Contractors who lay garden wiring, control cable and fibre along lawns, paths and verges want it underground without opening a trench. They need a walk-behind tracked cable plough: one person drives it on foot while it draws a blade through the soil and leaves the cable in the slit.

The buyer is an equipment dealer who sets up each machine for one contractor's cables, laying depth and trailer. The parts that meet soil and cable must therefore come off with hand tools, and the depth must be set without cutting or welding. Repairs happen in small workshops, so spares should be ordinary trade items where possible.

The machine works outdoors in wet, stony ground. When the operator lets go of the travel controls, it must stop, and any powered tool must switch off.

| Target or limit | Value |
|---|---|
| Yearly volume | 40 |
| Price to the dealer | under €35,000 |
| Mass with oil and fuel | at most 1,200 kg |
| Size on the trailer | 3,000 x 1,400 x 1,700 mm high |
| Mean ground pressure | at most 35 kPa |
| Draught on the blade | 6 kN |
| Depth to the cable's underside | settable from 150 to 300 mm |
| Cable | up to 35 mm across, bent no tighter than six diameters |
| Tightest curve | 4 m radius |
| Speed | travel at least 2 km/h, laying at least 3 m/min |
| Reel to carry | 300 mm across, 100 wide, 52 bore, up to 40 kg |
| Electrics | 12 V |
| Air temperature | up to 35 °C |

# The design

**What the ground allows**

1. **Grip sets the pull.** I design for 900 kg. At a grip of 0.68 the tracks pull 900 × 9.81 × 0.68 = 6 kN, which is the draught asked for. A plain dragged blade in firmer soil would need more mass, and even the full 1,200 kg gives only 8 kN. So the blade is shaken.

2. **Two long, narrow tracks.** The idlers stand 1,072 mm apart and the belts are 180 wide. With fluids and a reel, about 1,090 kg rests on 2 × 1,072 × 180 mm, or 28 kPa.

**A blade that follows its slit**

3. **The plough hangs on a king pin near the frame's rear end.** On a 4 m curve, a blade fixed to the frame would stand about 17° across its slit. A free post needs under 20° and has 30° each way. It needs no motor or centring spring, which also saves money. Raised and unlocked, it falls to one side with up to 152 J; a 170 J shock absorber at each side takes that. A 16 mm plunger locks it straight for transport. The fall could still crush someone alongside, so an interlock must stop the lift from raising the blade out of the ground until the plunger is home, and keep the plunger in until the blade is down again. Each run must then end straight. This need is **missed**: how the plunger and the blade's height are sensed, what blocks the lift and what holds the plunger in have still to be worked out.

4. **Rams hold the depth.** Floating arms would be simpler, but 6 kN acting 0.7 m below the lift pivot raises the plough with 4.2 kN m, against some 1.2 from its weight. The two 50/30 rams hold the other 3.0 kN m on an arm of 0.185 m: 16 kN, or about 41 bar. A lock valve keeps them there. Lifting at 100 bar, they give 2 × 12.6 kN × 0.152 m = 3.8 kN m at their shortest arm. The moving parts, about 280 kg with their centre within 0.7 m of the pivot, need at most 1.9.

**Shaking the blade and not the operator**

5. **Two geared weights.** One turning weight would push as hard fore and aft as along the blade. Two that turn opposite ways cancel across and add along the links' free travel: 0.4 kg m × (235.6 rad/s)² = 22 kN at 2,250 rpm. The gears have 49 teeth of module 3, so the shafts lie 147 apart. Each of the four 22208 bearings carries about 5.6 kN.

6. **Links and buffers.** The head hangs on two welded links with bronze bushes. Two polyurethane buffers, 50 x 40, pass the draught and the head's weight to the post and keep most of the shaking in the head.

**Laying the cable**

7. **Blade and chute are one bolted unit.** Three M16 bolts hold it, so the dealer can fit another for another cable. The blade has seven holes 58 apart and can be bolted up to four steps higher for shallow work. With the skids on the ground, the chute ends about 330 mm down in the lowest position and about 105 in the highest.

8. **A short foot.** The channel is 42 x 44 inside. Its floor curves at R110 and its back ends in a roll of R28. Six diameters of a 35 mm cable would need R210 and a much longer foot to drag through the soil. The short one drawn here fails under pull on anything above about 5 mm, and on thick cable even when slack. Each chute needs a back rolled at six diameters of its thickest cable, R210 for 35 mm, and low enough to lay cable 300 mm deep under pull, with the floor opened to match; the added draught and length are to be checked.

**Power and control**

9. **Petrol engine, two pump sections, hand valves.** On one shared pump, the shaker's lever would change the track speed. The 14 cm³ section therefore feeds either the shaker or fast travel, through a selector. The 4 cm³ section feeds the lift and slow laying. At 200 bar both take 18 × 200 / 62.8 = 57 N m, about 65 with losses, of the engine's 68. Levers and spool valves cost less than a controller and suit a small workshop.

10. **Track drive.** Half the draught, 3 kN, at the belt's 160.5 mm radius needs 482 N m; each wheel motor gives 880. At its 1,100 peak the belt carries 6.9 kN and loads the idler with 6.9 × (1 + cos 25°) = 13.1 kN. The recoil spring is held at 246 N/mm × 54 mm = 13.3 kN, so the idler gives way to stones. That it holds against the drive isn't shown: the 2% left is less than the spring's tolerance, and the belt's own tension adds load. A higher preload has to be worked out.

11. **Letting go.** The drive levers spring back and the track brakes close. A magnet holds the shaker's lever only while a drive lever is held over. Alone, it would leave the shaker running while a hand holds the shaker's own lever. So a solenoid valve on the shaker's valve, open at rest, also sends the oil to the tank unless a drive lever is held. It passes 50 l/min at 10 bar, and the pump section gives 46. At 10 bar the shaker's motor has 19 × 10 / 62.8 = 3.0 N m. Lifting the stopped weights over takes 0.4 × 9.81 × cos 17° = 3.8 at work, but with cos 40° only 3.0 when raised, so it may start them there. It may also keep turning weights going, as they gain on the way down what they lose on the way up. So the need is still **missed** while that lever is held: at rest the valve must also shut the feed to the shaker's spool. The motor's check valve then lets the weights coast down.

12. **Reel.** It hangs on a 25 mm bar across 486 mm. With 400 N at mid-span: 48.6 N m / 1,534 mm³ = 32 MPa.

**Making forty a year**

Castings and press tools would not pay back at this volume, so the price aim decides for flat plate, folds and welds.

- Frame: laser-cut S355 side plates of 8 mm, with folded S235 sheet. Beams are folded from 6 mm. Threads and bearing seats near seams are cut after welding.
- Hoods: 2 mm DC01, all flat facets, so a press brake makes them.
- Lift, post, links and head: mostly S355 plate with turned tubes and bosses; pin bores are cut in line after welding.
- Blade, sod knife and chute strips: 450 HB wear plate, ground to their edges and ramps.
- King, link and holder pins and the shaker's shafts: turned 42CrMo4. Gears: hobbed 16MnCr5, case-hardened.
- Bought: engine, pump, motors, rams, valves, tracks, bearings, cooler, 12 V battery and fittings.
- Hoses: a split plastic comb under the engine deck holds eleven of them side by side. They are laid in from below and a keeper shuts the slots. The shaker's pair crosses the swing joint through unions on the post.

**Putting it together**

1. Weld and paint the frame; fit the comb and cable clips.
2. Shorten each recoil spring in a press until its tie bolt is in, build the track frames and bolt them on.
3. Fit the oil tank, wheel motors, sprockets and tracks.
4. Fit valves, cooler, fuel tank and battery; lower in the engine with its pump.
5. Fit the lift frame and rams.
6. Build the plough as a unit with its weights timed, and hang it on the king pin.
7. Add the reel stand, hoses, keeper and hoods.

For service, the hoods come off with M8 screws, a window in each beam reaches the tension screw, and the bushed joints have grease nipples.

**Check against the brief**

- Volume: served by tool-free processes; the shop hours are still to be worked out.
- Price: not costed, which must be done before release. Flat plate, hand valves, the passive swing and trade components serve it.
- Mass: met on estimate. The design weight is 900 kg, but the pieces add up to nearer 985 dry and 1,050 with fluids, of 1,200; to be weighed.
- Trailer size: met as drawn, about 2,725 of 3,000 long with the plough locked straight, 1,514 of 1,700 high, and under 1,250 of 1,400 wide even with a shackle swung out. The chute is the rearmost part, so the longer one must be checked against the 275 left.
- Ground pressure: met, 28 of 35 kPa.
- Draught: met by the track drive, 482 of 880 N m, and rams, 41 of 100 bar. The grip of 0.68 is assumed; it has to be measured on wet turf and may call for ballast.
- Depth: met with slack cable, about 105 to 330 mm in five positions; **missed** with a thin cable under pull, which lies higher, against the chute's roll, at about 270 mm at most.
- Cable: a 35 mm cable passes, but the bend is **missed** above about 25 mm. By estimate a slack 20 mm cable bends at R165 and a 40 mm one at R115. A cable under pull lies on the R28 roll, where the bend is **missed** above about 5 mm (28 / 6 = 4.7), so it has to be fed slack by hand, which one person at the drive levers can't do.
- Curve: met by the post's swing, under 20° of 30°; over the last 17° the post also pushes in a shock absorber. What grip is left for steering at full draught has to be worked out.
- Speed: travel met, 250°/s × 160.5 mm = 2.5 km/h against 2. Laying to be tested: the oil suffices, as 4 m/min takes 3.2 l/min plus leakage and the regulator passes 12, but the soil and the motors' even running at 4 rpm decide.
- Reel: met, 32 MPa, where even S235 yields at 225.
- Electrics: met, 12 V.
- 35 °C air: to be tested. An estimated 7 kW through a 0.2 kW/K cooler puts the oil near 70 °C.
- Hand tools: met; blade, knife and skids are bolted.
- Spares: bearings, seals, motors and fittings are trade items; blade, chutes and gears are not.
- Wet, stony ground: the wheels are sealed, but the load on a blade stopped by a stone is still to be worked out.
- Letting go: **missed** while a hand still holds the shaker's own lever, as up to 10 bar may keep the weights turning, or start them when raised; otherwise met by the circuit; the weights coast down, and the time is to be tested, with that lever held too.

Weak spots: the operator trims depth by lever on uneven ground. With the rams' port reliefs at 160 bar, the cranks would reach an estimated 320 MPa with the tool blocked; that I can't accept, as they hold up the raised plough and yield at 345. The reliefs therefore open at 100 bar: 320 × 100 / 160 = 200 MPa, which leaves 3.8 kN m for lifting. They can't relieve jolts behind the shut lock valve, so the cranks' welds must still be worked out for those and for fatigue. The recoil spring works close to its allowed stress, so I have its maker preset it; its fatigue life is still open and must be calculated. The engine has only 3 N m to spare with both pumps at relief; if it stalls in hot air, the reliefs must be set lower.

The model below still lacks the swing interlock, the shut-off of the shaker's feed and the new chutes. It can't be released until all three are in.

design.py (build123d, millimetres) builds the pieces and their assembly, and ends with product, the parts list, where each made piece names the folder of its shop programs. Part 1 of 6:

FILE: design.py
"""A walk-behind vibratory cable plow on rubber tracks."""
import math
from collections import defaultdict
from contextlib import contextmanager
from functools import cache

from build123d import *


# x runs from the console to the plow, from the fixed idler; -y is the motor side. An outline is a list of (x, y[, corner radius]).
SIDES = (-1, 1)
CLEAR = {6: 6.6, 8: 9, 10: 11, 12: 13.5, 14: 15.5, 16: 17.5}  # clearance holes, ISO 273 medium
PITCH = {6: 1, 8: 1.25, 10: 1.5, 12: 1.75, 14: 2, 16: 2, 20: 2.5}
HEX = {6: (10, 4, 5.2), 8: (13, 5.3, 6.8), 10: (16, 6.4, 8.4), 12: (18, 7.5, 10.8), 14: (21, 8.8, 12.8), 16: (24, 10, 14.8), 20: (30, 12.5, 18)}  # flats, head, nut
WASHER = {8: (8.4, 16, 1.6), 10: (10.5, 20, 2), 12: (13, 24, 2.5), 16: (17, 30, 3)}  # ISO 7089
CLINCH_HOLE = 8.7  # for an M6 self-clinching nut
BEND_R = {2: 2, 3: 3, 4: 4, 5: 5, 6: 8}  # inside radius for each thickness
SHEET_2, SHEET_3, SHEET_4, PLATE_6, PLATE_8 = 2, 3, 4, 6, 8  # stock thicknesses
LEAD_IN, TRAVEL = 1, 500

# ---- Tracks, 180 x 72 x 46
TRACK_Y, TRACK_W, LINKS = 440, 180, 46
CARCASS, TREAD, CORD = 21, 17, 16.5  # the steel cord lies CORD outside the running face
HORN_Y, HORN_W, HORN_H = 15, 20, 28
SPROCKET, SPROCKET_TEETH, SPROCKET_ROOT, SPROCKET_TIP, SPROCKET_T = (415, 485), 14, 144, 166, 20
SPROCKET_PCD, SPROCKET_BOLTS, SPROCKET_PILOT, SPROCKET_TURN = 180, 6, 80, -2
IDLERS, IDLER_R, IDLER_T, IDLER_HUB = ((0, 184), (1072, 184)), 146, 15, (76, 88)
ROLLER_R, ROLLER_T, ROLLER_Y, ROLLER_HUB = 65, 15, 51, (68, 160)
ROLLERS = [(x, TREAD + CARCASS + ROLLER_R) for x in (245, 470, 708)]
WHEEL_BEARING, WHEEL_SEAT = (25, 52, 15), 51.98  # the rollers' 6205-2RS C3, its turning ring in an N7 seat
IDLER_BEARING = (25, 52, 18)  # 22205, C0 44 kN: 4.7 times its half of the recoil spring's full force, and 1.9 times with 3 kN of side push at the rim as well
WHEEL_SEAL, WHEEL_SPACER, WHEEL_FLOAT = (32, 52, 7), 11, 0.15  # a lip seal outside each bearing runs on the spacer
ROLLER_SEAT_DEEP, IDLER_SEAT_DEEP = (bearing[2] + 1 + WHEEL_SEAL[2] for bearing in (WHEEL_BEARING, IDLER_BEARING))
END_SHIM = 1  # axles and tie bars are 2 shorter than their welded gaps; a shim at each end is chosen to fill what is left
MOTOR_PCD, MOTOR_HOLE, MOTOR_SHAFT = 165, 132, 40  # the wheel motor's four-bolt flange and 40 mm keyed shaft
MOTOR_L, MOTOR_PORT = 290, (55, 20, 260)  # with its brake and valve block; the ports' reach, half pitch and distance from the flange
HUB_Y, HUB_L, HUB_D, HUB_FLANGE_T = 348, 102, 76, 10
AXLE_TAP = 28  # depth of the M12 threads in axles, pins and shafts

# ---- Track beams (y from the middle of the track)
BEAM_X, BEAM_HALF, BEAM_TOP, BEAM_LOW, BEAM_STEP, BEAM_T = (165, 1085), 90, 265, 78, 100, 6
BEAM_WINDOW = [(345, 147, 10), (545, 147, 10), (545, 225, 10), (345, 225, 10)]
TIES = ((200, 187), (575, 138), (808, 136))
CHEEK_Y = 48
FIXED_CHEEK = [(157, 115), (157, 261), (-65, 261, 72), (-65, 115, 72)]
FIXED_RIB, FIXED_RIB_Z = [(157, 0), (157, 34), (120, 34), (-15, 9), (-15, 0)], (117, 240)
HOOK, HOOK_X = [(0, 0), (-42, 0), (-42, 6), (-34, 13), (14, 13, 10), (14, -48), (6, -56), (0, -56)], (956, 1041)
RAIL_X, RAIL_W = (880, 1085), 34
FORK_X, FORK_Z, FORK_BACK_T = (911, 1128), (108, 257.5), 10
FORK_PLAY, TOP_SLIDE_W = 1.5, 25  # the fork has that play above and to each side; its top slides end 3 short of the beam's bends
BULKHEAD_X, BULKHEAD_T = 548, 15
TENSION_SCREW_X, TENSION_Z, TENSION_SCREW_L, TENSION_NUT = 491, 196, 120, (40, 22)
# A tie bolt holds the recoil spring at 13.3 kN, over the 13.1 kN that the motor's peak puts on the idler; it gives 18.7 kN (660 MPa) at the stop
RECOIL_X, RECOIL_D, RECOIL_WIRE, RECOIL_FITTED, RECOIL_FREE, RECOIL_COILS, RECOIL_TRAVEL = 615, 85, 17, 286, 340, 11, 22
SEAT_T, SEAT_L, SPIGOT_L, SPIGOT_FLOOR, TIE_BOLT_L = 10, 65, 56, 12, 200
SHACKLE_X, SHACKLE_PIN, LUG_T = (177, 785), (100, 283), 18
SHACKLE_JAW = 20.6
GUSSET_X = (265, 390, 515, 645, 770)
MOUNT_PLATE, MOUNT_T = [(195, 215, 10), (842, 215, 10), (842, 356, 12), (195, 356, 12)], 10
MOUNT_BOLTS = [(x, 333) for x in (217, 419, 620, 820)]
MOUNT_SCREWS = [(x, 238) for x in (230, 340, 465, 810)]  # clear of the oil tank

# ---- Main frame
SIDE_Y, SIDE_T = 307, 8
SIDE_OUT = SIDE_Y + SIDE_T
FLOOR_Z, FLOOR_T, WALL_X, WALL_TOP, WALL_T = 155, 3, 760, 820, 3
PIVOT, PIVOT_PCD, PIVOT_SPIGOT, PIVOT_TURN = (1080, 490), 138, 110, 10  # UCFC210
RAM_BASE, RAM_Y, RAM_PIN, RAM_PIN_HEAD = (552, 888), 351, 30, (42, 8, 36)
RAM_PORTS = (72, 132)
SHOULDER, SLOPE = (545, 950), 26  # where the side plate's top edge starts to fall, and its angle
SLOPE_L = 384
SLOPE_END = (SHOULDER[0] + SLOPE_L * math.cos(math.radians(SLOPE)), SHOULDER[1] - SLOPE_L * math.sin(math.radians(SLOPE)))
POD_KEEL = (-130, 372)
NOSE = [(1245, FLOOR_Z, 8), (1280, 372, 8), (1186, 518, 8), (1158, 522)]
SIDE_PLATE = [(130, FLOOR_Z), *NOSE, (1140, 562, 60), (1000, 628), SLOPE_END, SHOULDER, (522, 950), (325, 650), (-130, 650), POD_KEEL]
NOSE_PLATE = [(1165, FLOOR_Z), *NOSE[:3], (1170, 520), (1177, 475, 60), (1150, 412, 40), (1105, 388)]  # its seam stays clear of the flange bearing
NOSE_EYE = [(1196, 445, 12), (1252, 366, 12), (1238, 282, 12), (1216, 300, 12)]
SIDE_WINDOW = [(-70, 470, 25), (60, 470, 25), (200, 590, 12), (-70, 590, 25)]
RAM_PORT_WINDOW = [(460, 760, 20), (680, 660, 20), (730, 660, 20), (730, 795, 20), (600, 848, 20), (510, 830, 20)]
LINER = [(850, FLOOR_Z + FLOOR_T), (1205, FLOOR_Z + FLOOR_T), (1200, 400), (850, 400)]
PAD_WINDOW = [(250, 258, 20), (745, 258, 20), (745, 310, 20), (250, 310, 20)]
PAD = [(178, 205, 8), (860, 205, 8), (860, 366, 8), (178, 366, 8)]
FLOOR_FRONT, FLOOR_LEDGE = 1232, 30
GUARD_Y, GUARD_T = 387, 5
GUARD_KEEL = [(524, 948), (399, 747), (660, 620), (1002, 620)]
RAM_GUARD = [*GUARD_KEEL, (812, 772), (810, 818), (545, 945)]
SHELF_W, SHELF_START, SHELF_BOLTS = 73, 52, (78, 200, 295)
DECK_X, DECK_Z, DECK_T = (-40, 312), 650, 5
WALL_HOLES, WALL_HOLE_D = [(y, 612) for y in (-70, 70)], 56

# ---- Console and side pods
POD_OUT = 536
POD_IN = SIDE_OUT + SHEET_3
POD_TOP, POD_SLOPE, POD_TOP_L = (-410, 1378), 4, 287
POD_FRONT = (POD_TOP[0] + POD_TOP_L * math.cos(math.radians(POD_SLOPE)), POD_TOP[1] - POD_TOP_L * math.sin(math.radians(POD_SLOPE)))
POD_HEEL, POD_BROW, POD_CHIN = (-501, 592), (-457, 1335), (108, 566)
POD_FLOOR = [(-497, 589.6), POD_KEEL, POD_CHIN]
POD_BACK = [POD_FRONT, POD_TOP, POD_BROW, POD_HEEL]
CONSOLE_FRONT = -85
CONSOLE_WALL = [POD_HEEL, POD_KEEL, POD_CHIN, (108, 600), (-40, 600), (CONSOLE_FRONT, 660), (CONSOLE_FRONT, 1355), POD_TOP, POD_BROW]
CONSOLE_WINDOWS = [[(-340, z0, 25), (-160, z0, 25), (-160, z1, 25), (-340, z1, 25)] for z0, z1 in ((680, 940), (1030, 1145))]
POD_MOUNTS = [(x, z) for x in (-370, -130) for z in (664, 1000)]
HOOD_FOLD = ((-122, 1357), (122, 574))
HOOD_FACETS = ((55, 88), (30, 88))  # angle and width
HOOD_TABS = [(POD_BACK, 0, 36), (POD_BACK, 2, 20), (POD_BACK, 2, 378), (POD_FLOOR, 0, 26), (POD_FLOOR, 0, 398), (POD_FLOOR, 1, 282)]  # strip, leg, distance
TAB, TAB_HOLE = (30, 28, 8), 15
VENT, VENT_FIRST, VENT_ALONG, VENT_DOWN = (62, 20), (-349, 1001), (81.7, -6), (10.3, -31.4)
VENT_ROWS = [0] * 2 + [-1] * 5 + [-2] * 7  # the first column of each row; the last is 3
VENTS = [(VENT_FIRST[0] + c * VENT_ALONG[0] + r * VENT_DOWN[0], VENT_FIRST[1] + c * VENT_ALONG[1] + r * VENT_DOWN[1]) for r, first in enumerate(VENT_ROWS) for c in range(first, 4)]
DESK_Z, DESK_BACK = 1303, -448
LEVER_X, LEVER_Z, LEVER_L, LEVER_SWING = -222, 1272, (204, 86), 10
LEVERS = {"left lever": -20, "right lever": 20, "shaker lever": -153, "lift lever": 153}
LEVER_SLOT, BOOT_WALL, DRIVE_LEVERS = (15, 7), 3, ("left lever", "right lever")  # half sizes
LEVER_PLATE_SCREWS = [(x, y) for x in (-290, -130) for y in (-215, -85, 85, 215)]
SWITCHES = {"Key switch": (-385, -180, 22), "Stop button": (-385, 0, 22), "Hour meter": (-385, 180, 52)}  # x, y, hole
VALVE_BACK, VALVE_SCREWS, VALVE_FOOT, PORT_PITCH, PORT_BOSS = -274, (1185, 1240), 1130, 40, 27  # G1/2 ports, with room for a spanner
VALVE_PORTS = [VALVE_BACK + PORT_PITCH * (k + 0.5) for k in range(4)]
CARRY_OVER = (VALVE_PORTS[0], -PORT_PITCH)  # the lift valve's fifth port, beside the row
MAGNET, MAGNET_Z = (36, 45), 1190  # it holds the shaker's spool in only while a drive lever is held
UNLOADER_X = 50  # from the magnet to a coil of the same size, which shuts the shaker's unloading valve only while a drive lever is held
PANEL_VALVES, PANEL_NECK, PANEL_DEEP = {"Creep": (-372, -262, 0), "Selector": (-412, -90, 90)}, 28, 80  # x, y, and the way that their three ports stand
GRAB_BARS, GRAB_D, GRAB_Y, GRAB_FOOT, GRAB_SCREWS = ((72, 39), (250, 39)), 30, 310, 340, (50, 170, 276)
GRAB_BRACKET = [(22, 0), (300, 0), (300, 56, 12), (58, 56, 12)]
BATTERY, BATTERY_X, TRAY_Z, STRAP_Y = (175, 207, 190), -378, 606, 106.8
POLE, POLE_FUSES = (-55, 75, 18), ((22, 13), (44, 6))
MANIFOLD_SCREWS, LOCK_VALVE = [(x, 965) for x in (-290, -226)], (150, 690)
MANIFOLD_PORTS, G_HALF, G_THREE_QUARTER, G_PITCH = [(24, y) for y in (-44, 0, 44)], 20.955, 26.441, 1.814  # ISO 228
COOLER_PORTS, COOLER_NECK = ((-270, 1105), (-198, 1070)), 70
BACK_TABS, FUSE_SCREWS, FUSE_Z = (90, 640), (195, 265), 1212
FUEL_TANK, FUEL_AT, FUEL_FITTINGS = (280, 300, 190), (-390, 682), ((45, 110), (175, 70))  # 13 l
FUEL_HATCH = (130, 335, 40, 180)  # down from the pod's brow, and out from the console wall
CABLE_CLIPS, CLIP_REACH, CLIP_WALL, LEAD, CONDUIT = ((-102, 744), (-102, 1134)), 18, 2.5, 9, 13
BATTEN_X, BATTEN_SCREWS, ROOF_BATTEN, ROOF_SCREW_Y = (-109, -87), [(-102, z) for z in (930, 1134, 1338)], (326, 510), 440  # flats stiffen the pods' open front edges
CONDUIT_CLIPS, DECK_CLIP = ((-250, 628), (-190, 628)), (100, -262)  # the starter's lead runs below the console wall's window
HOSE, LIFT_HOSE, SHAKER_HOSE, RETURN_HOSE, SUCTION_HOSE, WIRE = 16, 13, 20, 28, 42, 5  # hoses of 10, 6, 12, 19 and 32 bore
COMB_Z, COMB_T, COMB_BOLTS = 580, 12, [(y, 624) for y in (-95, 95)]  # a split comb holds the hoses side by side under the engine deck
COMB_Y, COMB_LOW, COMB_PLAY, KEEPER_BOLTS = (-245, 272), 548, 1, [(y, COMB_Z) for y in (-226, -85, 197)]  # its slots are wider than the hoses, and a keeper shuts them
LANES = {"shaker A": (-193, SHAKER_HOSE), "shaker B": (-153, SHAKER_HOSE), "shaker feed": (-113, SHAKER_HOSE), "left A": (-55, HOSE), "left B": (-20, HOSE), "right B": (20, HOSE), "right A": (55, HOSE),
         "lift feed": (100, HOSE), "lift B": (135, LIFT_HOSE), "lift A": (170, LIFT_HOSE), "return": (232, RETURN_HOSE)}
OIL_TANK, OIL_T, TANK_FOOT = (266, 584, 404), 2, 24  # 60 l
OIL_FILTER, OIL_FILLER, SUCTION, OIL_DRAIN = (-60, 228), (60, -205), (-77, -200), (0, 0)
BAFFLE_Y, BAFFLE_H, BOSS_HOLE = 100, 300, 40
DRAIN_HOLE, DRAIN_BOSS, DRAIN_WAY = 52, (64, 12), (5, 5)  # the boss stands inside the tank, so that its plug lies above the floor's underside; a cross hole drains it
FILTER_HOLE, FILTER_STUDS, FILTER_TURN, FILTER_PORT, SUCTION_THREAD = 90, ((-57.5, 0), (57.5, 0)), 15, (155, 38), 48
THROTTLE_Y, THROTTLE_SCREWS = 80, ((-25, 0), (25, 0))

# ---- Engine and pump (from the middle of the crankcase's drive face)
ENGINE = (340, 830)
ENGINE_FEET = [(x, y) for x in (-250, -75) for y in (-168, 168)]
BANK_X, BANK_ANGLE, HEAD_TOP = -205, 45, 285
DIPSTICK = ((-88, -142.5, 22), 10)  # foot and lean
FUEL_FILTER = (-322, 270)
MUFFLER, MUFFLER_R, MUFFLER_HALF = (80, 242), 95, 250
BELL_L, BELL_PCD, PUMP_BOLTS, PUMP_PORTS, PUMP_INLET, PUMP_END = 130, 165, 106.4, (190, 275), (210, -64, 34), 320  # SAE A two-bolt flange

# ---- Reel stand (along and square to the side plate's sloping edge)
POST_Y, POST_DEPTH, POST_H, POST_T = 295, 49, 452, 3
POST_BACK, POST_FRONT = ((6, 0), (-18, POST_H)), ((35, POST_H), (132, 0))
TOE_H, TOE_L, FACET = 60, 337, 25
SPINDLE, SPINDLE_D, SPINDLE_HALF, CLIP_Y, CLIP_WIRE = (10, 420), 25, 335, 300, 3.6
SPOOL_D, SPOOL_W, SPOOL_BORE, SPOOL_Y = 300, 102, 52, -112

# ---- Lift frame and swing post (x back and z up from the king pin's head, as when the plow works)
RAISED, LIFT_RANGE, SWING = 66, (-3, 60), 30
LIFT_PIVOT, CRANK_PIN = (35, 237), (193, 358)
LIFT_CHEEK_Y, LIFT_T, LIFT_CHEEK_X = 115, 12, 66
LIFT_CHEEK = [(-75, 34), (-45, 0, 15), (LIFT_CHEEK_X, 0, 20), (LIFT_CHEEK_X, 185), (82, 215, 30), (82, 262, 30), (40, 328), (-75, 328)]
LUG_Z, LUG_THICK = (34, 313), 15
CRANK_Y, CRANK_T, PIVOT_TUBE, PIVOT_PIN = 262, 25, (70, 303), (50, 240, 366)
KING_TUBE = (34, 328)
ARM_Z, ARM_T = (12, 332), 20
PIN_D, PIN_PLAY, PIN_HEAD, SLEEVE_D, BUSH = 35, 0.3, (62, 10, 50), 60, (45, 40, 58, 1.7)  # bush: outside, length, flange, flange thickness
BOSS, BOSS_SPIGOT, CAP, LINK_CAP = (76, 10), (45, 8), (52, 10), (42, 10)  # the bosses are bored in line after welding
PIN_FIT, PIN_NECK, PIN_DRAW, HEAD_GAP = 0.06, 28, 1, 1.5  # a pin ends short of its cap and its head stands clear, so that the screw draws it tight
SHIM, END_PLAY = (60, 2), 0.3  # shims are chosen to take up the welded forks' tolerance
PLUG_WELDS, PLUG_WELD_D = [(-28, LUG_Z[0] + LUG_THICK / 2)], 14
LOWER_PIN, UPPER_PIN = (168, 78), (183, 446)
POST_PLATE_Y, POST_PLATE_T = 28, 10
# The post's lower horn carries the draught, through its buffer; its root is deep and rounded
POST_PLATE = [(95, 32), (196, 32, 25), (305, -75, 8), (333, -46, 8), (228, 112, 25), (228, 290), (366, 314, 8), (372, 345, 8), (227, 392), (227, 490, 43), (139, 490, 43), (95, ARM_Z[1] + ARM_T)]
POST_WEB_X = 126
POST_ARCH = [(80, 140), (POST_WEB_X, 140, 8), (POST_WEB_X, ARM_Z[1], 30), (80, ARM_Z[1])]
POST_RIB, POST_RIB_Z = [(100, 0), (215, 0), (200, 22, 16), (100, 22, 6)], 336
WING_Z, WING_T, WING_FACE, UNION_Y, UNION_Z, UNION_X, UNION_SCREWS = 121, 15, (3, 33), 53, 158, (70, 230), (118, 212)
# Raised and unlocked, the plow falls to one side with 152 J at most; a shock absorber takes that over the last 17 degrees, so that the wing only rests on the cheek
DAMPER_Y, DAMPER_Z, DAMPER_D, DAMPER_L, DAMPER_NUT, PLUNGER = 82, WING_Z + WING_T / 2, 33, 110, (41, 6.5), (25, 56)  # M33 x 1.5
DAMPER_STROKE, DAMPER_SPARE, HORN = 25, 1, (32, 80)  # the wing's horn at full swing
LOCK_X, LOCK_PIN, LOCK_THREAD, LOCK_STROKE = 64, 16, 24, 20  # let go, a plunger locks the plow straight for lifting and transport: 0.5 g sideways is 10 kN on it
LINK_Y, LINK_T, LINK_R, LINK_WEB = 74, 12, (40, 36), (-34, 10)
# Polyurethane buffers of 1.1 kN/mm hold the links: the lower takes 10.6 kN at the tracks' full pull, the upper 3.7 kN from the head's weight
BUFFER, BUFFER_PRELOAD, BUFFER_AT, FLOAT = (50, 40), 1, {"lower": 170, "upper": 170}, (-3, 4)

# ---- Shaker head (from the lower link's pin)
HEAD_AT, HEAD_LEAN = (413, -171), 5.5
HEAD_Y, HEAD_T, HEAD_UPPER_PIN, HOLDER_PINS, SKID_BOLTS = 112, 8, (9, 564), ((103, 0), (308, 0)), ((168, 4), (244, 4))
HEAD_OUT = HEAD_Y + HEAD_T
HEAD_ROOF = [(428, 178), (491, 346), (394, 608), (12, 608)]
HEAD_PLATE = [(-32, -46, 40), (343, -46, 40), (*HEAD_ROOF[1], 6), (*HEAD_ROOF[2], 6), (-35, 608, 43), (-35, 495), (-106, 320, 10), (-106, 115, 10)]
CASE_X, CASE_FLOOR = 60, 170
HOSE_HOLES = ((22, 440), (10, 392))
LID_SCREWS = [(y, z) for y in (-96, 96) for z in (215, 308, 400)]
GEAR_MODULE, GEAR_TEETH, GEAR_BACKLASH, GEAR_Y, GEAR_BORE = 3, 49, 0.25, (128, 148, 170), 35
SHAFTS = ((150, 303), (150 + GEAR_MODULE * GEAR_TEETH, 303))
SHAKER_BEARING, BEARING_Y, SEAL_Y, STUB_END = (40, 80, 23), 105, 88, 190  # 22208
SHAKER_SEAT, BEARING_FLOAT = 39.98, 1.5  # both inner rings slide on, as their load turns with them; the gear clamps one, the motor side's floats
O_RING, O_GROOVE, STUB_SEAL = (94, 3), (95.2, 114, 117.7), (30, 52, 7)  # the groove squeezes the ring by a fifth
SEAL_LEAD_IN, STUB_LAND = (48, 5.5), 156  # the cone of DIN 3760 that opens a seal's lip, and how far out the stub is ground
GASKET_T, GASKET_GAP = 1.5, 1.2
WEIGHT_R, WEIGHT_T, WEIGHT_BORE, COLLAR_D = 70, 140, 45, 52  # the two, 400 kg mm, give 22 kN at 2250 rpm
WEIGHT_TIMING = 180 + 19 * 180 / GEAR_TEETH  # both weights line up along the links' free travel, so that the links carry none of their force
CARTRIDGE, CARTRIDGE_PCD, CARTRIDGE_BOLTS = (100, 140, 82, 132), 120, 6  # spigot, flange, inner end, outer end
COVER_T, GREASE_COVER_T, GREASE_ROOM, COVER_PILOT = 8, 14, (68, 14), 5
LANTERN, PILOT_RING_D, PILOT_COLLAR, ACCESS_D = (90, 80), 78, 86, 20  # the motor's lantern, bored through after welding, and its holes for a socket
COVER_R, COVER_Y, COVER_BOLT_R, COVER_RIM = 79, 188, 90, (78, 97)
KEYS = {"sprocket": (12, 8, 5, 70), "weight": (14, 9, 5.5, 110), "gear": (10, 8, 5, 32), "coupling": (8, 7, 4, 22)}  # DIN 6885: width, height, depth in the shaft, length
KEYWAY_R = 0.5
SHAFT_KEYS = {"weight": (WEIGHT_BORE, -1), "gear": (GEAR_BORE, 149), "coupling": (30, -175)}  # seat and place along the shaft
# Glass and filler lie behind the guard's hole; when the plow is raised, the drain is lowest and the breather stays over the oil
COVER_PLUGS = {"Sight glass": (158, 268), "Filler plug": (168, 314), "Drain plug": (93, 270), "Breather": (315, 320)}
SIDE_GUARD_Y, SIDE_GUARD_T = 246, 4
SIDE_GUARD = [(35, 194), (35, 486), (346, 486), (393, 343), (341, 194)]
GUARD_SCREWS, GUARD_SCREW_Y, FRONT_SCREW = (110, 300), 133, (54, 198)
GROMMETS, GROMMET_D = ((88, 458), (202, 458)), 36
GUARD_LIP = 24
FRONT_GUARD = [(-68, 189), (-102, 322), (-36, 491), (-8, 491), (-8, 189)]  # its lower corner is cut back to clear the track at full swing and depth
DISC_D, DISC_PCD, DISC_BOLTS, DISC_TURN, DISC_HOLE = 215, 180, 9, 90, ((0, 62), 24)
MOTOR_PILOT, MOTOR_HOLES, MOTOR_NEAR = 36.5, (71.5, 96), 32.5  # gear motor, group 2 European flange: the shaft lies 32.5 from one pair of holes
MOTOR_MIDDLE = MOTOR_NEAR - MOTOR_HOLES[1] / 2  # of its body, from its shaft
MOTOR_BOLTS = [(a * MOTOR_HOLES[0] / 2, MOTOR_MIDDLE + b * MOTOR_HOLES[1] / 2) for a in SIDES for b in SIDES]
MOTOR_BODY, ELBOW = (84, 100, 32), (100, 64, 41)  # the body's round corners leave room for socket screws; an elbow's end: beside the body's middle, above it, and out from the flange
SKID = [(-12, -126), (55, -160), (365, -160), (436, -130)]
SKID_Y, SKID_W, SKID_T, SKID_RIBS = 76, 105, 6, (85, 165, 250, 330)
SKID_BRACKET = [(62, -154), (358, -154), (358, -136), (263, -88, 25), (263, 30, 12), (148, 30, 12), (148, -88, 25), (62, -136)]

# ---- Blade (x back and y up along it, from its top bolt)
BLADE_AT, BLADE_RAKE, BLADE_T, BLADE_PITCH, BLADE_HOLES = (458, 101), 19, 15, 58, 7
BLADE_EDGE, BLADE_BACK, BLADE_TOP = -44, 36, 122
BLADE_TIP, BLADE_HEEL = (BLADE_EDGE, -701), (86, -623)
CHUTE_FLOOR = [(BLADE_BACK, BLADE_TOP), (BLADE_BACK, -583), (88, -620)]
CHUTE_BACK = [(88, 25), (136, 73), (136, BLADE_TOP)]
CHUTE_MOUTH = [(110, -574, 10), (118, -546, 6), (88, -510, 100)]
CHUTE_W, CHUTE_R, CHUTE_FLOOR_T = 42, 110, 5  # the channel is 42 x 44, and passes a 40 mm cable; its short foot bends a slack one at R115, and one of 20 at R165
LIP_Y, LIP_R, LIP_TURN = -517, 25, 106  # the back is rolled through the cable's whole turn, as widely as the foot has room for
WEDGE_W, WEDGE_TOP, NOSE_T = 28, -408, 10  # strips of wear plate blend the blade's flanks into the chute: a wedge below, and a narrow nose where the holder clamps
CHUTE_TURN = math.degrees(math.atan2(CHUTE_FLOOR[2][0] - BLADE_BACK, CHUTE_FLOOR[1][1] - CHUTE_FLOOR[2][1]))
CHUTE_CENTRE = (BLADE_BACK + CHUTE_R + CHUTE_FLOOR_T, CHUTE_FLOOR[1][1] + (CHUTE_R + CHUTE_FLOOR_T) * math.tan(math.radians(CHUTE_TURN / 2)))
RIM_D, RIM_R, RIM_OUT = 8, 12, 1  # a bent rod round the chute's top
LOOP_D, LOOP_R, LOOP_START, LOOP_LEG, LOOP_L = 14, 21, (106, 43), 28, 170
HOLDER_T = 10
HOLDER = [(58, -48, 40), (300, -48), (429, -58, 12), (492, 126, 12), (427, 149, 12), (372, 48), (58, 48, 40)]  # its rear edge stands back for the chute's nose
KNIFE, KNIFE_BOLTS = [(135, 25, 8), (275, 25, 8), (275, -30), (345, -85), (281, -270), (135, -150)], ((170, -12), (240, -12))
BLADE_BEVEL, KNIFE_BEVEL, EDGE_LAND = 20, 10, 1


# ---------------------------------------------------------------- sketch and sheet-metal features
def polar(r, angle, about=(0, 0)):
    return about[0] + r * math.cos(math.radians(angle)), about[1] + r * math.sin(math.radians(angle))


def circle_of(pcd, count, start=0, about=(0, 0)):
    return [polar(pcd / 2, start + 360 * k / count, about) for k in range(count)]


def heading(a, b):
    return math.degrees(math.atan2(b[1] - a[1], b[0] - a[0]))


def box(x0, y0, x1, y1, r=0):
    return [(x0, y0, r), (x1, y0, r), (x1, y1, r), (x0, y1, r)]


def outline(points, mode=Mode.ADD):
    """Sketches a polygon whose corners are rounded where a point has a radius."""
    add(region(points), mode=mode)


def region(points):
    corners, arcs, ends = [Vector(*p[:2]) for p in points], [], []
    if sum(a.X * b.Y - a.Y * b.X for a, b in zip(corners, corners[1:] + corners[:1])) < 0:
        return region(points[::-1])
    for k, (p, c) in enumerate(zip(points, corners)):
        r = p[2] if len(p) > 2 else 0
        back, on = (corners[k - 1] - c).normalized(), (corners[(k + 1) % len(corners)] - c).normalized()
        half = math.radians(back.get_angle(on)) / 2
        ends.append((c + back * (r / math.tan(half)), c + on * (r / math.tan(half))))
        arcs.append([Edge.make_three_point_arc(ends[-1][0], c + (back + on).normalized() * (r / math.sin(half) - r), ends[-1][1])] if r else [])
    edges = []
    for k, arc in enumerate(arcs):
        a, b = ends[k][1], ends[(k + 1) % len(ends)][0]
        edges += arc + ([Edge.make_line(a, b)] if (b - a).length > 1e-6 else [])
    return Face(Wire(edges))


def holes(spots, d):
    """Takes round holes out of the sketch."""
    for spot in spots:
        add(Face(Wire.make_circle(d / 2, Plane(origin=spot))), mode=Mode.SUBTRACT)


def strip(line, t, r=None):
    """The section of a bent strip: one face follows the line, the metal lies to its left. A point may have an inside radius of its own."""
    near, far = [], []
    for k, (x, y, *own) in enumerate(line):
        a, b = heading(*line[max(k - 1, 0):][:2]), heading(*line[min(k, len(line) - 2):][:2])
        turn, inside = (b - a + 180) % 360 - 180, own[0] if own else r or BEND_R[t]
        near.append((x, y, (inside + t if turn > 0 else inside) if turn else 0))
        far.append((*polar(t / math.cos(math.radians(turn / 2)), a + turn / 2 + 90, (x, y)), (inside if turn > 0 else inside + t) if turn else 0))
    return near + far[::-1]


def flange(plane, a, b, angle, t, corners):
    """Bends a flange on the edge a-b of the sheet that lies on plane, to the left of a-b, up if the angle is positive.
    Its outline runs from b round to a: x from a along the edge, y outward. Gives the flange's plane."""
    start, end, up = plane.from_local_coords(a), plane.from_local_coords(b), plane.z_dir
    along, length = (end - start).normalized(), (end - start).length
    centre = start + up * (t + BEND_R[t] if angle > 0 else -BEND_R[t])
    revolve(Face(Wire.make_polygon([start, end, end + up * t, start + up * t])), Axis(centre, along if angle > 0 else -along), abs(angle))
    spin = Axis((0, 0, 0), along)
    leaf = Plane(origin=centre + (start - centre).rotate(spin, angle), x_dir=along, z_dir=up.rotate(spin, angle))
    extrude(leaf * region([(0, 0), (length, 0), *corners]), amount=t, dir=leaf.z_dir)
    return leaf


def pierce(plane, spots, d, t):
    """Round holes through the sheet that lies on plane."""
    for spot in spots:
        extrude(plane * Face(Wire.make_circle(d / 2, Plane(origin=spot))), amount=t, dir=plane.z_dir, mode=Mode.SUBTRACT)


def stepped(outside, inside=(), c=LEAD_IN):
    """The half section (r, z) of a turned piece with its lead-in chamfers. Both lists hold (diameter, from z, to z), rising; a bore may be blind.
    A cone between two outside steps has its second diameter as a fourth size."""
    (d0, z0, _), (d1, _, z1) = outside[0], outside[-1]
    out = list(dict.fromkeys(p for d, a, b, *cone in outside for p in ((d / 2, a), ((cone or [d])[0] / 2, b))))
    out = [(d0 / 2 - c, z0), (d0 / 2, z0 + c), *out[1:-1], (d1 / 2, z1 - c), (d1 / 2 - c, z1)]
    bore, at = [], z0
    for d, a, b in inside:
        bore += [(0, at), (0, a)] if a > at else []
        bore += ([(d / 2 + c, a), (d / 2, a + c)] if a == z0 else [(d / 2, a)]) + ([(d / 2, b - c), (d / 2 + c, b)] if b == z1 else [(d / 2, b)])
        at = b
    bore += [(0, at), (0, z1)] if at < z1 else []
    return out + bore[::-1]


def keyway(d, key, z0, z1):
    """The hub's keyway, on +x."""
    w, h, depth, _ = KEYS[key]
    extrude(Plane.XY.offset(z0) * region(box(0, -w / 2, d / 2 - depth + h + 0.3, w / 2, KEYWAY_R)), amount=z1 - z0, dir=(0, 0, 1), mode=Mode.SUBTRACT)


def keyseat(d, key, z):
    """The shaft's seat for a round-ended key, on +x."""
    w, h, depth, length = KEYS[key]
    extrude(Plane.YZ.offset(d / 2 - depth) * region(box(-w / 2, z - length / 2, w / 2, z + length / 2, w / 2)), amount=h, dir=(1, 0, 0), mode=Mode.SUBTRACT)


def rod(a, b, d, mode=Mode.ADD):
    """A round bar from a to b."""
    way = Vector(b) - Vector(a)
    add(Solid.make_cylinder(d / 2, way.length, Plane(origin=a, z_dir=way)), mode=mode)


def block(x0, x1, y0, y1, z0, z1, r=0, plane=Plane.XY, mode=Mode.ADD):
    extrude(plane.offset(z0) * region(box(x0, y0, x1, y1, r)), amount=z1 - z0, dir=plane.z_dir, mode=mode)


def bevel(a, b, angle, t):
    """Grinds both faces of a plate to an edge along a-b; the metal lies to its left."""
    way, run = (Vector(*b) - Vector(*a)).normalized(), t / math.tan(math.radians(angle))
    section = Plane(origin=Vector(*a, t / 2) - way * 200, x_dir=Vector(0, 0, 1).cross(way), z_dir=way)
    for s in SIDES:
        extrude(section * region([(0, s * EDGE_LAND / 2), (run, s * (t + EDGE_LAND / 2)), (0, s * (t + EDGE_LAND / 2))]), amount=math.dist(a, b) + 400, dir=way, mode=Mode.SUBTRACT)


def in_frame(point, origin, angle):
    """Where a point lies that is given in a frame at origin, turned by angle."""
    return polar(math.hypot(*point), angle + heading((0, 0), point), origin)


# ---- Sizes that follow from the others
HEAD_UPPER_AT = in_frame(HEAD_UPPER_PIN, HEAD_AT, -HEAD_LEAN)
LINKS_OF = {"lower": (LOWER_PIN, HEAD_AT), "upper": (UPPER_PIN, HEAD_UPPER_AT)}
CRANK_ARM = (CRANK_PIN[0] - LIFT_PIVOT[0], CRANK_PIN[1] - LIFT_PIVOT[1])
RAM_EYE = in_frame(CRANK_ARM, PIVOT, RAISED)
RAM_L = math.dist(RAM_BASE, RAM_EYE)
RAM_RANGE = [math.dist(RAM_BASE, in_frame(CRANK_ARM, PIVOT, RAISED - angle)) - RAM_L for angle in LIFT_RANGE]
BLADE_BOLTS = [in_frame((0, -k * BLADE_PITCH), BLADE_AT, -BLADE_RAKE) for k in range(3)]
MOUNT_Y = SIDE_OUT + PLATE_6
COVER_BOLTS = [polar(COVER_BOLT_R, a, SHAFTS[0]) for a in (90, 150, 210, 270)] + [polar(COVER_BOLT_R, a, SHAFTS[1]) for a in (-90, -30, 30, 90)]
TAB_FRAMES = [(polar(SHEET_3, heading(*line[k:k + 2]) + 90, polar(s, heading(*line[k:k + 2]), line[k])), heading(*line[k:k + 2])) for line, k, s in HOOD_TABS]
HOOD_SCREWS = [polar(TAB_HOLE, angle + 90, at) for at, angle in TAB_FRAMES]
SEAT_FLOOR = RECOIL_X - TENSION_SCREW_X - TENSION_SCREW_L
SPRING_PILOT = RECOIL_D - 2 * RECOIL_WIRE - 0.6
POST_SLEEVE, LINK_SLEEVE = (half - SHIM[1] - END_PLAY - BUSH[3] for half in (LINK_Y, HEAD_Y))  # half lengths
POST_SPAN, HEAD_SPAN, KING_SPAN = (inside + 2 * BOSS[1] for inside in (2 * (LINK_Y + LINK_T), 2 * HEAD_OUT, ARM_Z[1] + ARM_T - ARM_Z[0]))  # over the bosses
DAMPER_OUT = {-1: DAMPER_SPARE, 1: DAMPER_STROKE}
LANTERN_Y = CARTRIDGE[3] + GREASE_COVER_T
RIM_PATH = [(x, s * (CHUTE_W / 2 + SHEET_3 + RIM_OUT)) for x, s in ((BLADE_BACK, 1), (CHUTE_BACK[-1][0] + RIM_OUT, 1), (CHUTE_BACK[-1][0] + RIM_OUT, -1), (BLADE_BACK, -1))]
TANK_X = WALL_X - OIL_TANK[0] / 2
TANK_TOP = FLOOR_Z + FLOOR_T + OIL_TANK[2] + OIL_T
TANK_BOLTS = [(s * 170, TANK_TOP + TANK_FOOT) for s in SIDES]
STAND_REACH = BEND_R[POST_T] + POST_T + FACET * math.sqrt(0.5)  # how far the facets stand beyond the stand's face
STAND_RETURN = POST_DEPTH - BEND_R[POST_T] - FACET * math.sqrt(0.5)
SPINDLE_AT = in_frame(SPINDLE, SHOULDER, -SLOPE)
SPOOL_AT = (SPINDLE_AT[0], SPINDLE_AT[1] - (SPOOL_BORE - SPINDLE_D) / 2)  # the spool hangs on its spindle
GUARD_FOLDS = [(polar(2 * (k > 1), heading(a, b), a), polar(-2 * (k < 4), heading(a, b), b)) for k, (a, b) in enumerate(zip(SIDE_GUARD, SIDE_GUARD[1:] + SIDE_GUARD[:1])) if k]
BACK_L = math.dist(POD_BROW, POD_HEEL)


# ---------------------------------------------------------------- main frame
def make_side_plate():
    with BuildPart() as part:
        with BuildSketch():
            outline(SIDE_PLATE)
            for window in (NOSE_EYE, SIDE_WINDOW, RAM_PORT_WINDOW, PAD_WINDOW):
                outline(window, Mode.SUBTRACT)
            holes([PIVOT], PIVOT_SPIGOT + 0.5)
            holes([SPROCKET], MOTOR_HOLE)
            holes([RAM_BASE], RAM_PIN + 1)
            holes(circle_of(PIVOT_PCD, 4, PIVOT_TURN, PIVOT), CLEAR[14])
            holes(circle_of(MOTOR_PCD, 4, 45, SPROCKET), CLEAR[12])
            holes(MOUNT_SCREWS, CLEAR[10])
            holes(MOUNT_BOLTS, CLEAR[16])
        extrude(amount=SIDE_T)
    return part.part


def make_nose_plate():
    with BuildPart() as part:
        with BuildSketch():
            outline(NOSE_PLATE)
            outline(NOSE_EYE, Mode.SUBTRACT)
        extrude(amount=PLATE_6)
    return part.part


def make_liner():
    with BuildPart() as part:
        with BuildSketch():
            outline(LINER)
        extrude(amount=FLOOR_T)
    return part.part


def make_beam_pad():
    with BuildPart() as part:
        with BuildSketch():
            outline(PAD)
            outline(PAD_WINDOW, Mode.SUBTRACT)
            holes(MOUNT_BOLTS, CLEAR[16])
            holes(MOUNT_SCREWS, CLEAR[10])
        extrude(amount=PLATE_6)
    return part.part


def make_floor():
    with BuildPart() as part:
        with BuildSketch(Plane.XZ):
            outline(strip([POD_KEEL, SIDE_PLATE[0], (FLOOR_FRONT, FLOOR_Z)], FLOOR_T))
        extrude(amount=SIDE_Y, both=True)
        block(WALL_X + FLOOR_LEDGE, FLOOR_FRONT + 50, FLOOR_LEDGE - SIDE_Y, SIDE_Y - FLOOR_LEDGE, 0, 200, 20, mode=Mode.SUBTRACT)  # room for the plow
        pierce(Plane.XY.offset(FLOOR_Z), [(TANK_X + OIL_DRAIN[0], OIL_DRAIN[1])], DRAIN_HOLE + 12, FLOOR_T)  # the oil tank's drain
        slope = heading(POD_KEEL, SIDE_PLATE[0])
        ramp = Plane(origin=(SIDE_PLATE[0][0], 0, FLOOR_Z), x_dir=(polar(1, slope)[0], 0, polar(1, slope)[1]), z_dir=(polar(1, slope + 90)[0], 0, polar(1, slope + 90)[1]))
        for x, y in ENGINE_FEET:  # a socket reaches the engine's bolts through these
            plane = ramp if ENGINE[0] + x < ramp.origin.X else Plane(origin=ramp.origin)
            at = (ENGINE[0] + x - ramp.origin.X) / plane.x_dir.X
            block(at - 26, at + 26, y - 20, y + 20, 0, FLOOR_T, 20, plane, Mode.SUBTRACT)
    return part.part


def make_end_wall():
    with BuildPart() as part:
        with BuildSketch(Plane.XZ):
            outline(strip([(WALL_X + WALL_T, FLOOR_Z + FLOOR_T), (WALL_X + WALL_T, WALL_TOP), (WALL_X - 40, WALL_TOP)], WALL_T))
        extrude(amount=SIDE_Y, both=True)
        pierce(Plane.YZ.offset(WALL_X), WALL_HOLES, WALL_HOLE_D, WALL_T)  # the shaker's hoses
        pierce(Plane.YZ.offset(WALL_X), TANK_BOLTS, CLEAR[10], WALL_T)
    return part.part


def make_engine_deck():
    with BuildPart() as part:
        with BuildSketch(Plane.XZ):
            outline(strip([(DECK_X[1], DECK_Z - 42), (DECK_X[1], DECK_Z), (DECK_X[0], DECK_Z), (DECK_X[0], DECK_Z - 42)], DECK_T))
        extrude(amount=SIDE_Y, both=True)
        pierce(Plane.XY.offset(DECK_Z - DECK_T), [(ENGINE[0] + x, y) for x, y in ENGINE_FEET], CLEAR[10], DECK_T)
        pierce(Plane.XY.offset(DECK_Z - DECK_T), [DECK_CLIP], CLEAR[6], DECK_T)
        pierce(Plane.YZ.offset(DECK_X[0]), COMB_BOLTS, CLEAR[8], DECK_T)
        block(20, 255, -125, 125, DECK_Z - DECK_T, DECK_Z, 30, mode=Mode.SUBTRACT)
    return part.part


def comb_slots(mouth):
    """A round-ended slot for each hose, open at the height mouth."""
    for y, d in LANES.values():
        r, way = (d + COMB_PLAY) / 2, math.copysign(1, mouth - COMB_Z)
        outline([(y - r, mouth), (y - r, COMB_Z - way * r, r), (y + r, COMB_Z - way * r, r), (y + r, mouth)], Mode.SUBTRACT)


def make_hose_comb():  # the hoses are laid in from below
    with BuildPart() as part:
        with BuildSketch():
            outline(box(COMB_Y[0], COMB_Z - 20, COMB_Y[1], DECK_Z - 10, 6))
            holes(COMB_BOLTS + KEEPER_BOLTS, CLEAR[8])
            comb_slots(COMB_LOW)
        extrude(amount=COMB_T)
    return part.part


def make_comb_keeper():
    with BuildPart() as part:
        with BuildSketch():
            outline(box(COMB_Y[0], COMB_LOW, COMB_Y[1], COMB_Z + 20, 6))
            holes(KEEPER_BOLTS, CLEAR[8])
            comb_slots(DECK_Z)
        extrude(amount=COMB_T)
    return part.part


def make_bolt_keeper():  # it holds the head of the track frame's bolt behind the oil tank, so that the nut alone is turned
    half = HEX[16][0] / 2 + 0.4
    with BuildPart() as part:
        with BuildSketch():
            outline([(-14, half), (17, half), (17, -half), (-14, -half), (-14, -25), (29, -25, 8), (29, 25, 8), (-14, 25)])
        extrude(amount=PLATE_8)
    return part.part


def make_ram_guard():
    with BuildPart() as part:
        with BuildSketch():
            outline(RAM_GUARD)
            holes([RAM_BASE], RAM_PIN + 1)
        extrude(amount=GUARD_T)
    return part.part


def make_guard_keel():
    with BuildPart() as part:
        with BuildSketch():
            outline(strip([*GUARD_KEEL[:3], (GUARD_KEEL[3][0] - 12, GUARD_KEEL[3][1])], SHEET_4))
        extrude(amount=GUARD_Y - SIDE_OUT)
    return part.part


def make_ram_boss():
    with BuildPart() as part:
        with BuildSketch(Plane.XZ):
            outline(stepped([(58, 0, 8)], [(RAM_PIN + PIN_PLAY, 0, 8)]))
        revolve(axis=Axis.Z)
    return part.part


def make_stand_shelf():
    with BuildPart() as part:
        with BuildSketch():
            outline(box(SHELF_START, -SHELF_W / 2, TOE_L + 6, SHELF_W / 2))
            holes([(x, 0) for x in SHELF_BOLTS], CLEAR[8])
        extrude(amount=PLATE_8)
    return part.part


# ---------------------------------------------------------------- console
def make_console_wall():
    with BuildPart() as part:
        with BuildSketch():
            outline(CONSOLE_WALL)
            for window in CONSOLE_WINDOWS:
                outline(window, Mode.SUBTRACT)
            holes(POD_MOUNTS + MANIFOLD_SCREWS, CLEAR[8])
            holes(dict.fromkeys([*CABLE_CLIPS, *CONDUIT_CLIPS, *BATTEN_SCREWS]), CLEAR[6])
        extrude(amount=SHEET_3)
    return part.part


def make_wall_batten():
    with BuildPart() as part:
        with BuildSketch():
            outline(box(BATTEN_X[0], BATTEN_SCREWS[0][1] - 12, BATTEN_X[1], BATTEN_SCREWS[-1][1] + 12, 4))
            holes(BATTEN_SCREWS, CLEAR[6])
        extrude(amount=SHEET_3)
    return part.part


def make_roof_batten():
    with BuildPart() as part:
        with BuildSketch():
            outline(box(-10, ROOF_BATTEN[0], 10, ROOF_BATTEN[1], 4))
            holes([(0, GRAB_FOOT)], 12)  # round the grab rail's nut
            holes([(0, ROOF_SCREW_Y)], CLEAR[6])
        extrude(amount=SHEET_3)
    return part.part


def make_pod_floor():
    with BuildPart() as part:
        with BuildSketch():
            outline(strip(POD_FLOOR, SHEET_3))
        extrude(amount=POD_OUT - POD_IN)
    return part.part


def pod_back_strip():
    extrude(region(strip(POD_BACK, SHEET_3)), amount=POD_OUT - POD_IN, dir=(0, 0, 1))
    top = Plane(origin=POD_TOP, x_dir=polar(1, -POD_SLOPE), z_dir=polar(1, -POD_SLOPE - 90))
    pierce(top, [(x, GRAB_FOOT - POD_IN) for x in GRAB_SCREWS], CLINCH_HOLE, SHEET_3)
    pierce(top, [(GRAB_SCREWS[-1], ROOF_SCREW_Y - POD_IN)], CLEAR[6], SHEET_3)


def make_left_pod_back():
    fall = heading(POD_BROW, POD_HEEL)
    with BuildPart() as part:
        pod_back_strip()
        back = Plane(origin=POD_BROW, x_dir=polar(1, fall + 180), z_dir=polar(1, fall + 90))
        block(-FUEL_HATCH[1], -FUEL_HATCH[0], *FUEL_HATCH[2:], 0, SHEET_3, 25, back, Mode.SUBTRACT)  # a hand and a spout reach the fuel cap
    return part.part


def make_right_pod_back():
    with BuildPart() as part:
        pod_back_strip()
        mirror(about=Plane.XY, mode=Mode.REPLACE)
    return part.part


def make_panel_tab():
    with BuildPart() as part:
        with BuildSketch():
            outline([(-TAB[0] / 2, 0), (TAB[0] / 2, 0), (TAB[0] / 2, TAB[1], 10), (-TAB[0] / 2, TAB[1], 10)])
            holes([(0, TAB_HOLE)], 8)  # M8
        extrude(amount=TAB[2])
    return part.part

@cache
def make_left_hood():
    length, (top, low) = math.dist(*HOOD_FOLD), HOOD_FOLD
    with BuildPart() as part:
        with BuildSketch():
            outline([top, low, (POD_CHIN[0], POD_CHIN[1]), (*POD_KEEL, 6), (*POD_HEEL, 6), (*POD_BROW, 6), (*POD_TOP, 6)])
            holes(HOOD_SCREWS, CLEAR[8])
            with Locations(VENTS):
                Rectangle(*VENT, rotation=heading((0, 0), VENT_ALONG), mode=Mode.SUBTRACT)
        extrude(amount=SHEET_2)
        (first, wide), (second, deep) = HOOD_FACETS
        facet = flange(Plane.XY, top, low, -first, SHEET_2, [(length - 18, wide), (15, wide)])
        flange(facet, (15, wide), (length - 18, wide), -second, SHEET_2, [(length - 46, deep), (2, deep)])
    return part.part


def make_right_hood():
    with BuildPart() as part:
        mirror(make_left_hood(), Plane.XY)
    return part.part


def lever_slot(wider, x=0, y=0):
    long, wide = (half + wider for half in LEVER_SLOT)
    return box(x - long, y - wide, x + long, y + wide, wide)


def make_desk():
    with BuildPart() as part:
        with BuildSketch(Plane.XZ):
            outline(strip([(CONSOLE_FRONT, DESK_Z - 45), (CONSOLE_FRONT, DESK_Z), (DESK_BACK, DESK_Z)], SHEET_3))
        extrude(amount=SIDE_OUT, both=True)
        top = Plane.XY.offset(DESK_Z - SHEET_3)
        for y in LEVERS.values():
            extrude(top * region(lever_slot(2 * BOOT_WALL, LEVER_X, y)), amount=SHEET_3, dir=(0, 0, 1), mode=Mode.SUBTRACT)
        for x, y, d in SWITCHES.values():
            pierce(top, [(x, y)], d + 0.4, SHEET_3)
        pierce(top, [(x, y) for x, y, _ in PANEL_VALVES.values()], PANEL_NECK + 0.4, SHEET_3)
        pierce(top, LEVER_PLATE_SCREWS, CLINCH_HOLE, SHEET_3)
    return part.part


def make_lever_plate():
    with BuildPart() as part:
        with BuildSketch():
            outline(box(-305, -232, -115, 232, 12))
            for lever, y in LEVERS.items():
                outline(lever_slot(BOOT_WALL * (lever in DRIVE_LEVERS), LEVER_X, y), Mode.SUBTRACT)
            holes(LEVER_PLATE_SCREWS, CLEAR[6])
        extrude(amount=SHEET_2)
    return part.part


def make_valve_bracket():
    with BuildPart() as part:
        with BuildSketch():
            outline(box(-SIDE_OUT, 1165, SIDE_OUT, 1260))
            holes([(y, z) for y in LEVERS.values() for z in VALVE_SCREWS], CLEAR[8])
            holes([(y, FUSE_Z) for y in FUSE_SCREWS], 6)  # M6
        extrude(amount=PLATE_6)
    return part.part


def make_console_floor():
    with BuildPart() as part:
        with BuildSketch():
            outline(box(12, -SIDE_OUT, math.dist(POD_HEEL, POD_KEEL) - 6, SIDE_OUT))
        extrude(amount=SHEET_2)
    return part.part


def make_battery_tray():
    half = BATTERY[0] / 2 + SHEET_3 + 0.3
    with BuildPart() as part:
        with BuildSketch(Plane.XZ):
            outline(strip([(BATTERY_X - half, TRAY_Z + 25), (BATTERY_X - half, TRAY_Z - SHEET_3), (BATTERY_X + half, TRAY_Z - SHEET_3), (BATTERY_X + half, TRAY_Z + 25)], SHEET_3))
        extrude(amount=SIDE_OUT, both=True)
        pierce(Plane.XY.offset(TRAY_Z - SHEET_3), [(BATTERY_X, s * STRAP_Y) for s in SIDES], CLINCH_HOLE, SHEET_3)
    return part.part


def make_battery_strap():
    with BuildPart() as part:
        with BuildSketch():
            RectangleRounded(30, 2 * STRAP_Y + 26, 6)
            holes([(0, s * STRAP_Y) for s in SIDES], CLEAR[6])
        extrude(amount=SHEET_4)
    return part.part


def make_back_panel():
    with BuildPart() as part:
        with BuildSketch():
            outline(box(34, 2 - SIDE_OUT, BACK_L - 2, SIDE_OUT - 2, 6))
            holes([(x, s * (SIDE_OUT - TAB_HOLE)) for x in BACK_TABS for s in SIDES], CLEAR[8])
            with Locations((360, 0)):
                with GridLocations(40, 130, 8, 4):
                    RectangleRounded(10, 110, 4, mode=Mode.SUBTRACT)  # the engine's cooling air
        extrude(amount=SHEET_2)
    return part.part


def make_left_grab_bracket():
    bend = SHEET_4 + BEND_R[SHEET_4]
    with BuildPart() as part:
        with BuildSketch():
            outline([(x, y + bend, *r) for x, y, *r in GRAB_BRACKET])
            holes(GRAB_BARS, CLEAR[10])
            holes([(sum(x for x, _ in GRAB_BARS) / 2, GRAB_BARS[0][1])], 5)
        extrude(amount=SHEET_4)
        (x0, _), (x1, _) = GRAB_BRACKET[:2]
        foot = flange(Plane.XY, (x1, bend), (x0, bend), 90, SHEET_4, [(x1 - x0, 36, 6), (0, 36, 6)])
        pierce(foot, [(x1 - x, GRAB_FOOT - GRAB_Y - bend) for x in GRAB_SCREWS], CLEAR[6], SHEET_4)
    return part.part


def make_right_grab_bracket():
    with BuildPart() as part:
        mirror(make_left_grab_bracket(), Plane.XY)
    return part.part


def make_grab_bar():
    with BuildPart() as part:
        with BuildSketch():
            Circle(GRAB_D / 2)
            Circle(GRAB_D / 2 - 2, mode=Mode.SUBTRACT)
        extrude(amount=GRAB_Y, both=True)
    return part.part


# ---------------------------------------------------------------- tanks
def make_oil_tank_shell():
    long, wide, high = OIL_TANK
    with BuildPart() as part:
        with BuildSketch(Plane.YZ):
            outline(strip([(-wide / 2, high), (-wide / 2, 0), (wide / 2, 0), (wide / 2, high)], OIL_T))
        extrude(amount=long / 2, both=True)
        pierce(Plane.XY, [OIL_DRAIN], DRAIN_HOLE, OIL_T)
    return part.part


def make_oil_tank_baffle():
    """It stands between the return and the suction; oil passes over it and through its two lower corners."""
    half = OIL_TANK[0] / 2 - 3 - SHEET_2 / 2
    with BuildPart() as part:
        with BuildSketch():
            outline([(40 - half, OIL_T), (half - 40, OIL_T), (half, OIL_T + 40), (half, BAFFLE_H), (-half, BAFFLE_H), (-half, OIL_T + 40)])
        extrude(amount=SHEET_2)
    return part.part


def make_oil_tank_wall():
    half, high = OIL_TANK[1] / 2 - OIL_T, OIL_TANK[2]
    with BuildPart() as part:
        with BuildSketch():
            outline([(-half, OIL_T, BEND_R[OIL_T]), (half, OIL_T, BEND_R[OIL_T]), (half, high), (-half, high)])
        extrude(amount=SHEET_2)
    return part.part


def make_oil_tank_top():
    long, wide, _ = OIL_TANK
    with BuildPart() as part:
        with BuildSketch():
            outline(box(-long / 2, -wide / 2, long / 2, wide / 2))
            for at, d in ((OIL_FILTER, FILTER_HOLE), (OIL_FILLER, BOSS_HOLE), (SUCTION, SUCTION_THREAD + 10)):
                holes([at], d)
        extrude(amount=OIL_T)
    return part.part


def make_tank_boss():
    with BuildPart() as part:
        with BuildSketch(Plane.XZ):
            outline(stepped([(BOSS_HOLE - 0.4, -OIL_T, 0), (56, 0, 8)], [(30, -OIL_T, 8)], 0.5))  # M30 x 2
        revolve(axis=Axis.Z)
    return part.part


def make_drain_boss():
    (d, high), (cross, z) = DRAIN_BOSS, DRAIN_WAY
    with BuildPart() as part:
        with BuildSketch(Plane.XZ):
            outline(stepped([(d, 0, high)], [(30, 0, high)]))  # M30 x 2
        revolve(axis=Axis.Z)
        rod((-d, 0, z), (d, 0, z), cross, Mode.SUBTRACT)
    return part.part


def make_suction_boss():
    with BuildPart() as part:
        with BuildSketch(Plane.XZ):
            outline(stepped([(SUCTION_THREAD + 9.6, -OIL_T, 0), (SUCTION_THREAD + 27, 0, 12)], [(SUCTION_THREAD, -OIL_T, 12)], 0.5))  # M48 x 2
        revolve(axis=Axis.Z)
    return part.part


def make_filter_ring():
    with BuildPart() as part:
        with BuildSketch():
            outline(box(-68, -56, 68, 56, 45))
            holes([(0, 0)], FILTER_HOLE)
        extrude(amount=PLATE_6)
    return part.part


def make_tank_lug():
    with BuildPart() as part:
        with BuildSketch():
            outline([(0, -25), (0, 25), (-42, 25, 12), (-42, -25, 12)])
            holes([(-TANK_FOOT, 0)], CLEAR[10])
        extrude(amount=PLATE_6)
    return part.part


def make_fuel_tank_shell():
    long, high, deep = FUEL_TANK
    with BuildPart() as part:
        with BuildSketch():
            outline(strip([(long - 40, high), (0, high), (0, 0), (long - 40, 0)], SHEET_2))
        extrude(amount=deep)
        pierce(Plane(origin=(0, high, 0), x_dir=(1, 0, 0), z_dir=(0, -1, 0)), FUEL_FITTINGS, BOSS_HOLE, SHEET_2)
    return part.part


def make_fuel_tank_back():
    with BuildPart() as part:
        with BuildSketch():
            outline(box(-6, -34, FUEL_TANK[0] - 4, FUEL_TANK[1] + 34, 8))
            holes([(x - FUEL_AT[0], z - FUEL_AT[1]) for x, z in POD_MOUNTS], CLEAR[8])
        extrude(amount=SHEET_3)
    return part.part


def make_fuel_tank_side():
    with BuildPart() as part:
        with BuildSketch():
            outline(box(0, 0, FUEL_TANK[0] - 40 + SHEET_2, FUEL_TANK[1], 2))
        extrude(amount=SHEET_2)
    return part.part


def make_fuel_tank_end():
    with BuildPart() as part:
        with BuildSketch():
            outline(box(0, 0, FUEL_TANK[2], FUEL_TANK[1]))
        extrude(amount=SHEET_2)
    return part.part


# ---------------------------------------------------------------- track beams and wheels
def make_left_beam():
    x0, x1 = BEAM_X
    with BuildPart() as part:
        with BuildSketch(Plane.YZ.offset(x0)):
            outline(strip([(BEAM_HALF, BEAM_LOW), (BEAM_HALF, BEAM_TOP), (-BEAM_HALF, BEAM_TOP), (-BEAM_HALF, BEAM_LOW)], BEAM_T))
        extrude(amount=x1 - x0)
        with BuildSketch(Plane.XZ):
            outline([(790, BEAM_LOW), (x1, BEAM_LOW), (x1, BEAM_STEP), (812, BEAM_STEP)])
            with Locations(*ROLLERS):
                Circle(CLEAR[12] / 2)
            with Locations(*TIES):
                Circle(CLEAR[16] / 2)
        extrude(amount=BEAM_HALF, both=True, mode=Mode.SUBTRACT)
        with BuildSketch(Plane.XZ):
            outline(BEAM_WINDOW)  # a spanner reaches the tension screw from outside
        extrude(amount=BEAM_HALF, mode=Mode.SUBTRACT)
        block(915, x1 + 30, -18, 18, BEAM_TOP - BEAM_T, BEAM_TOP, 8, mode=Mode.SUBTRACT)  # the idler's slot
    return part.part


def make_right_beam():
    with BuildPart() as part:
        mirror(make_left_beam(), Plane.XZ)
    return part.part


def make_beam_end():
    with BuildPart() as part:
        with BuildSketch():
            outline([(-BEAM_HALF, BEAM_LOW), (BEAM_HALF, BEAM_LOW), (BEAM_HALF, BEAM_TOP, 14), (-BEAM_HALF, BEAM_TOP, 14)])
        extrude(amount=PLATE_8)
    return part.part


def make_idler_cheek():
    with BuildPart() as part:
        with BuildSketch():
            outline(FIXED_CHEEK)
            holes(IDLERS[:1], CLEAR[12])
        extrude(amount=PLATE_8)
    return part.part


def make_cheek_rib():
    with BuildPart() as part:
        with BuildSketch():
            outline(FIXED_RIB)
        extrude(amount=PLATE_8)
    return part.part


def make_beam_hook():
    with BuildPart() as part:
        with BuildSketch():
            outline(HOOK)
        extrude(amount=PLATE_8)
    return part.part
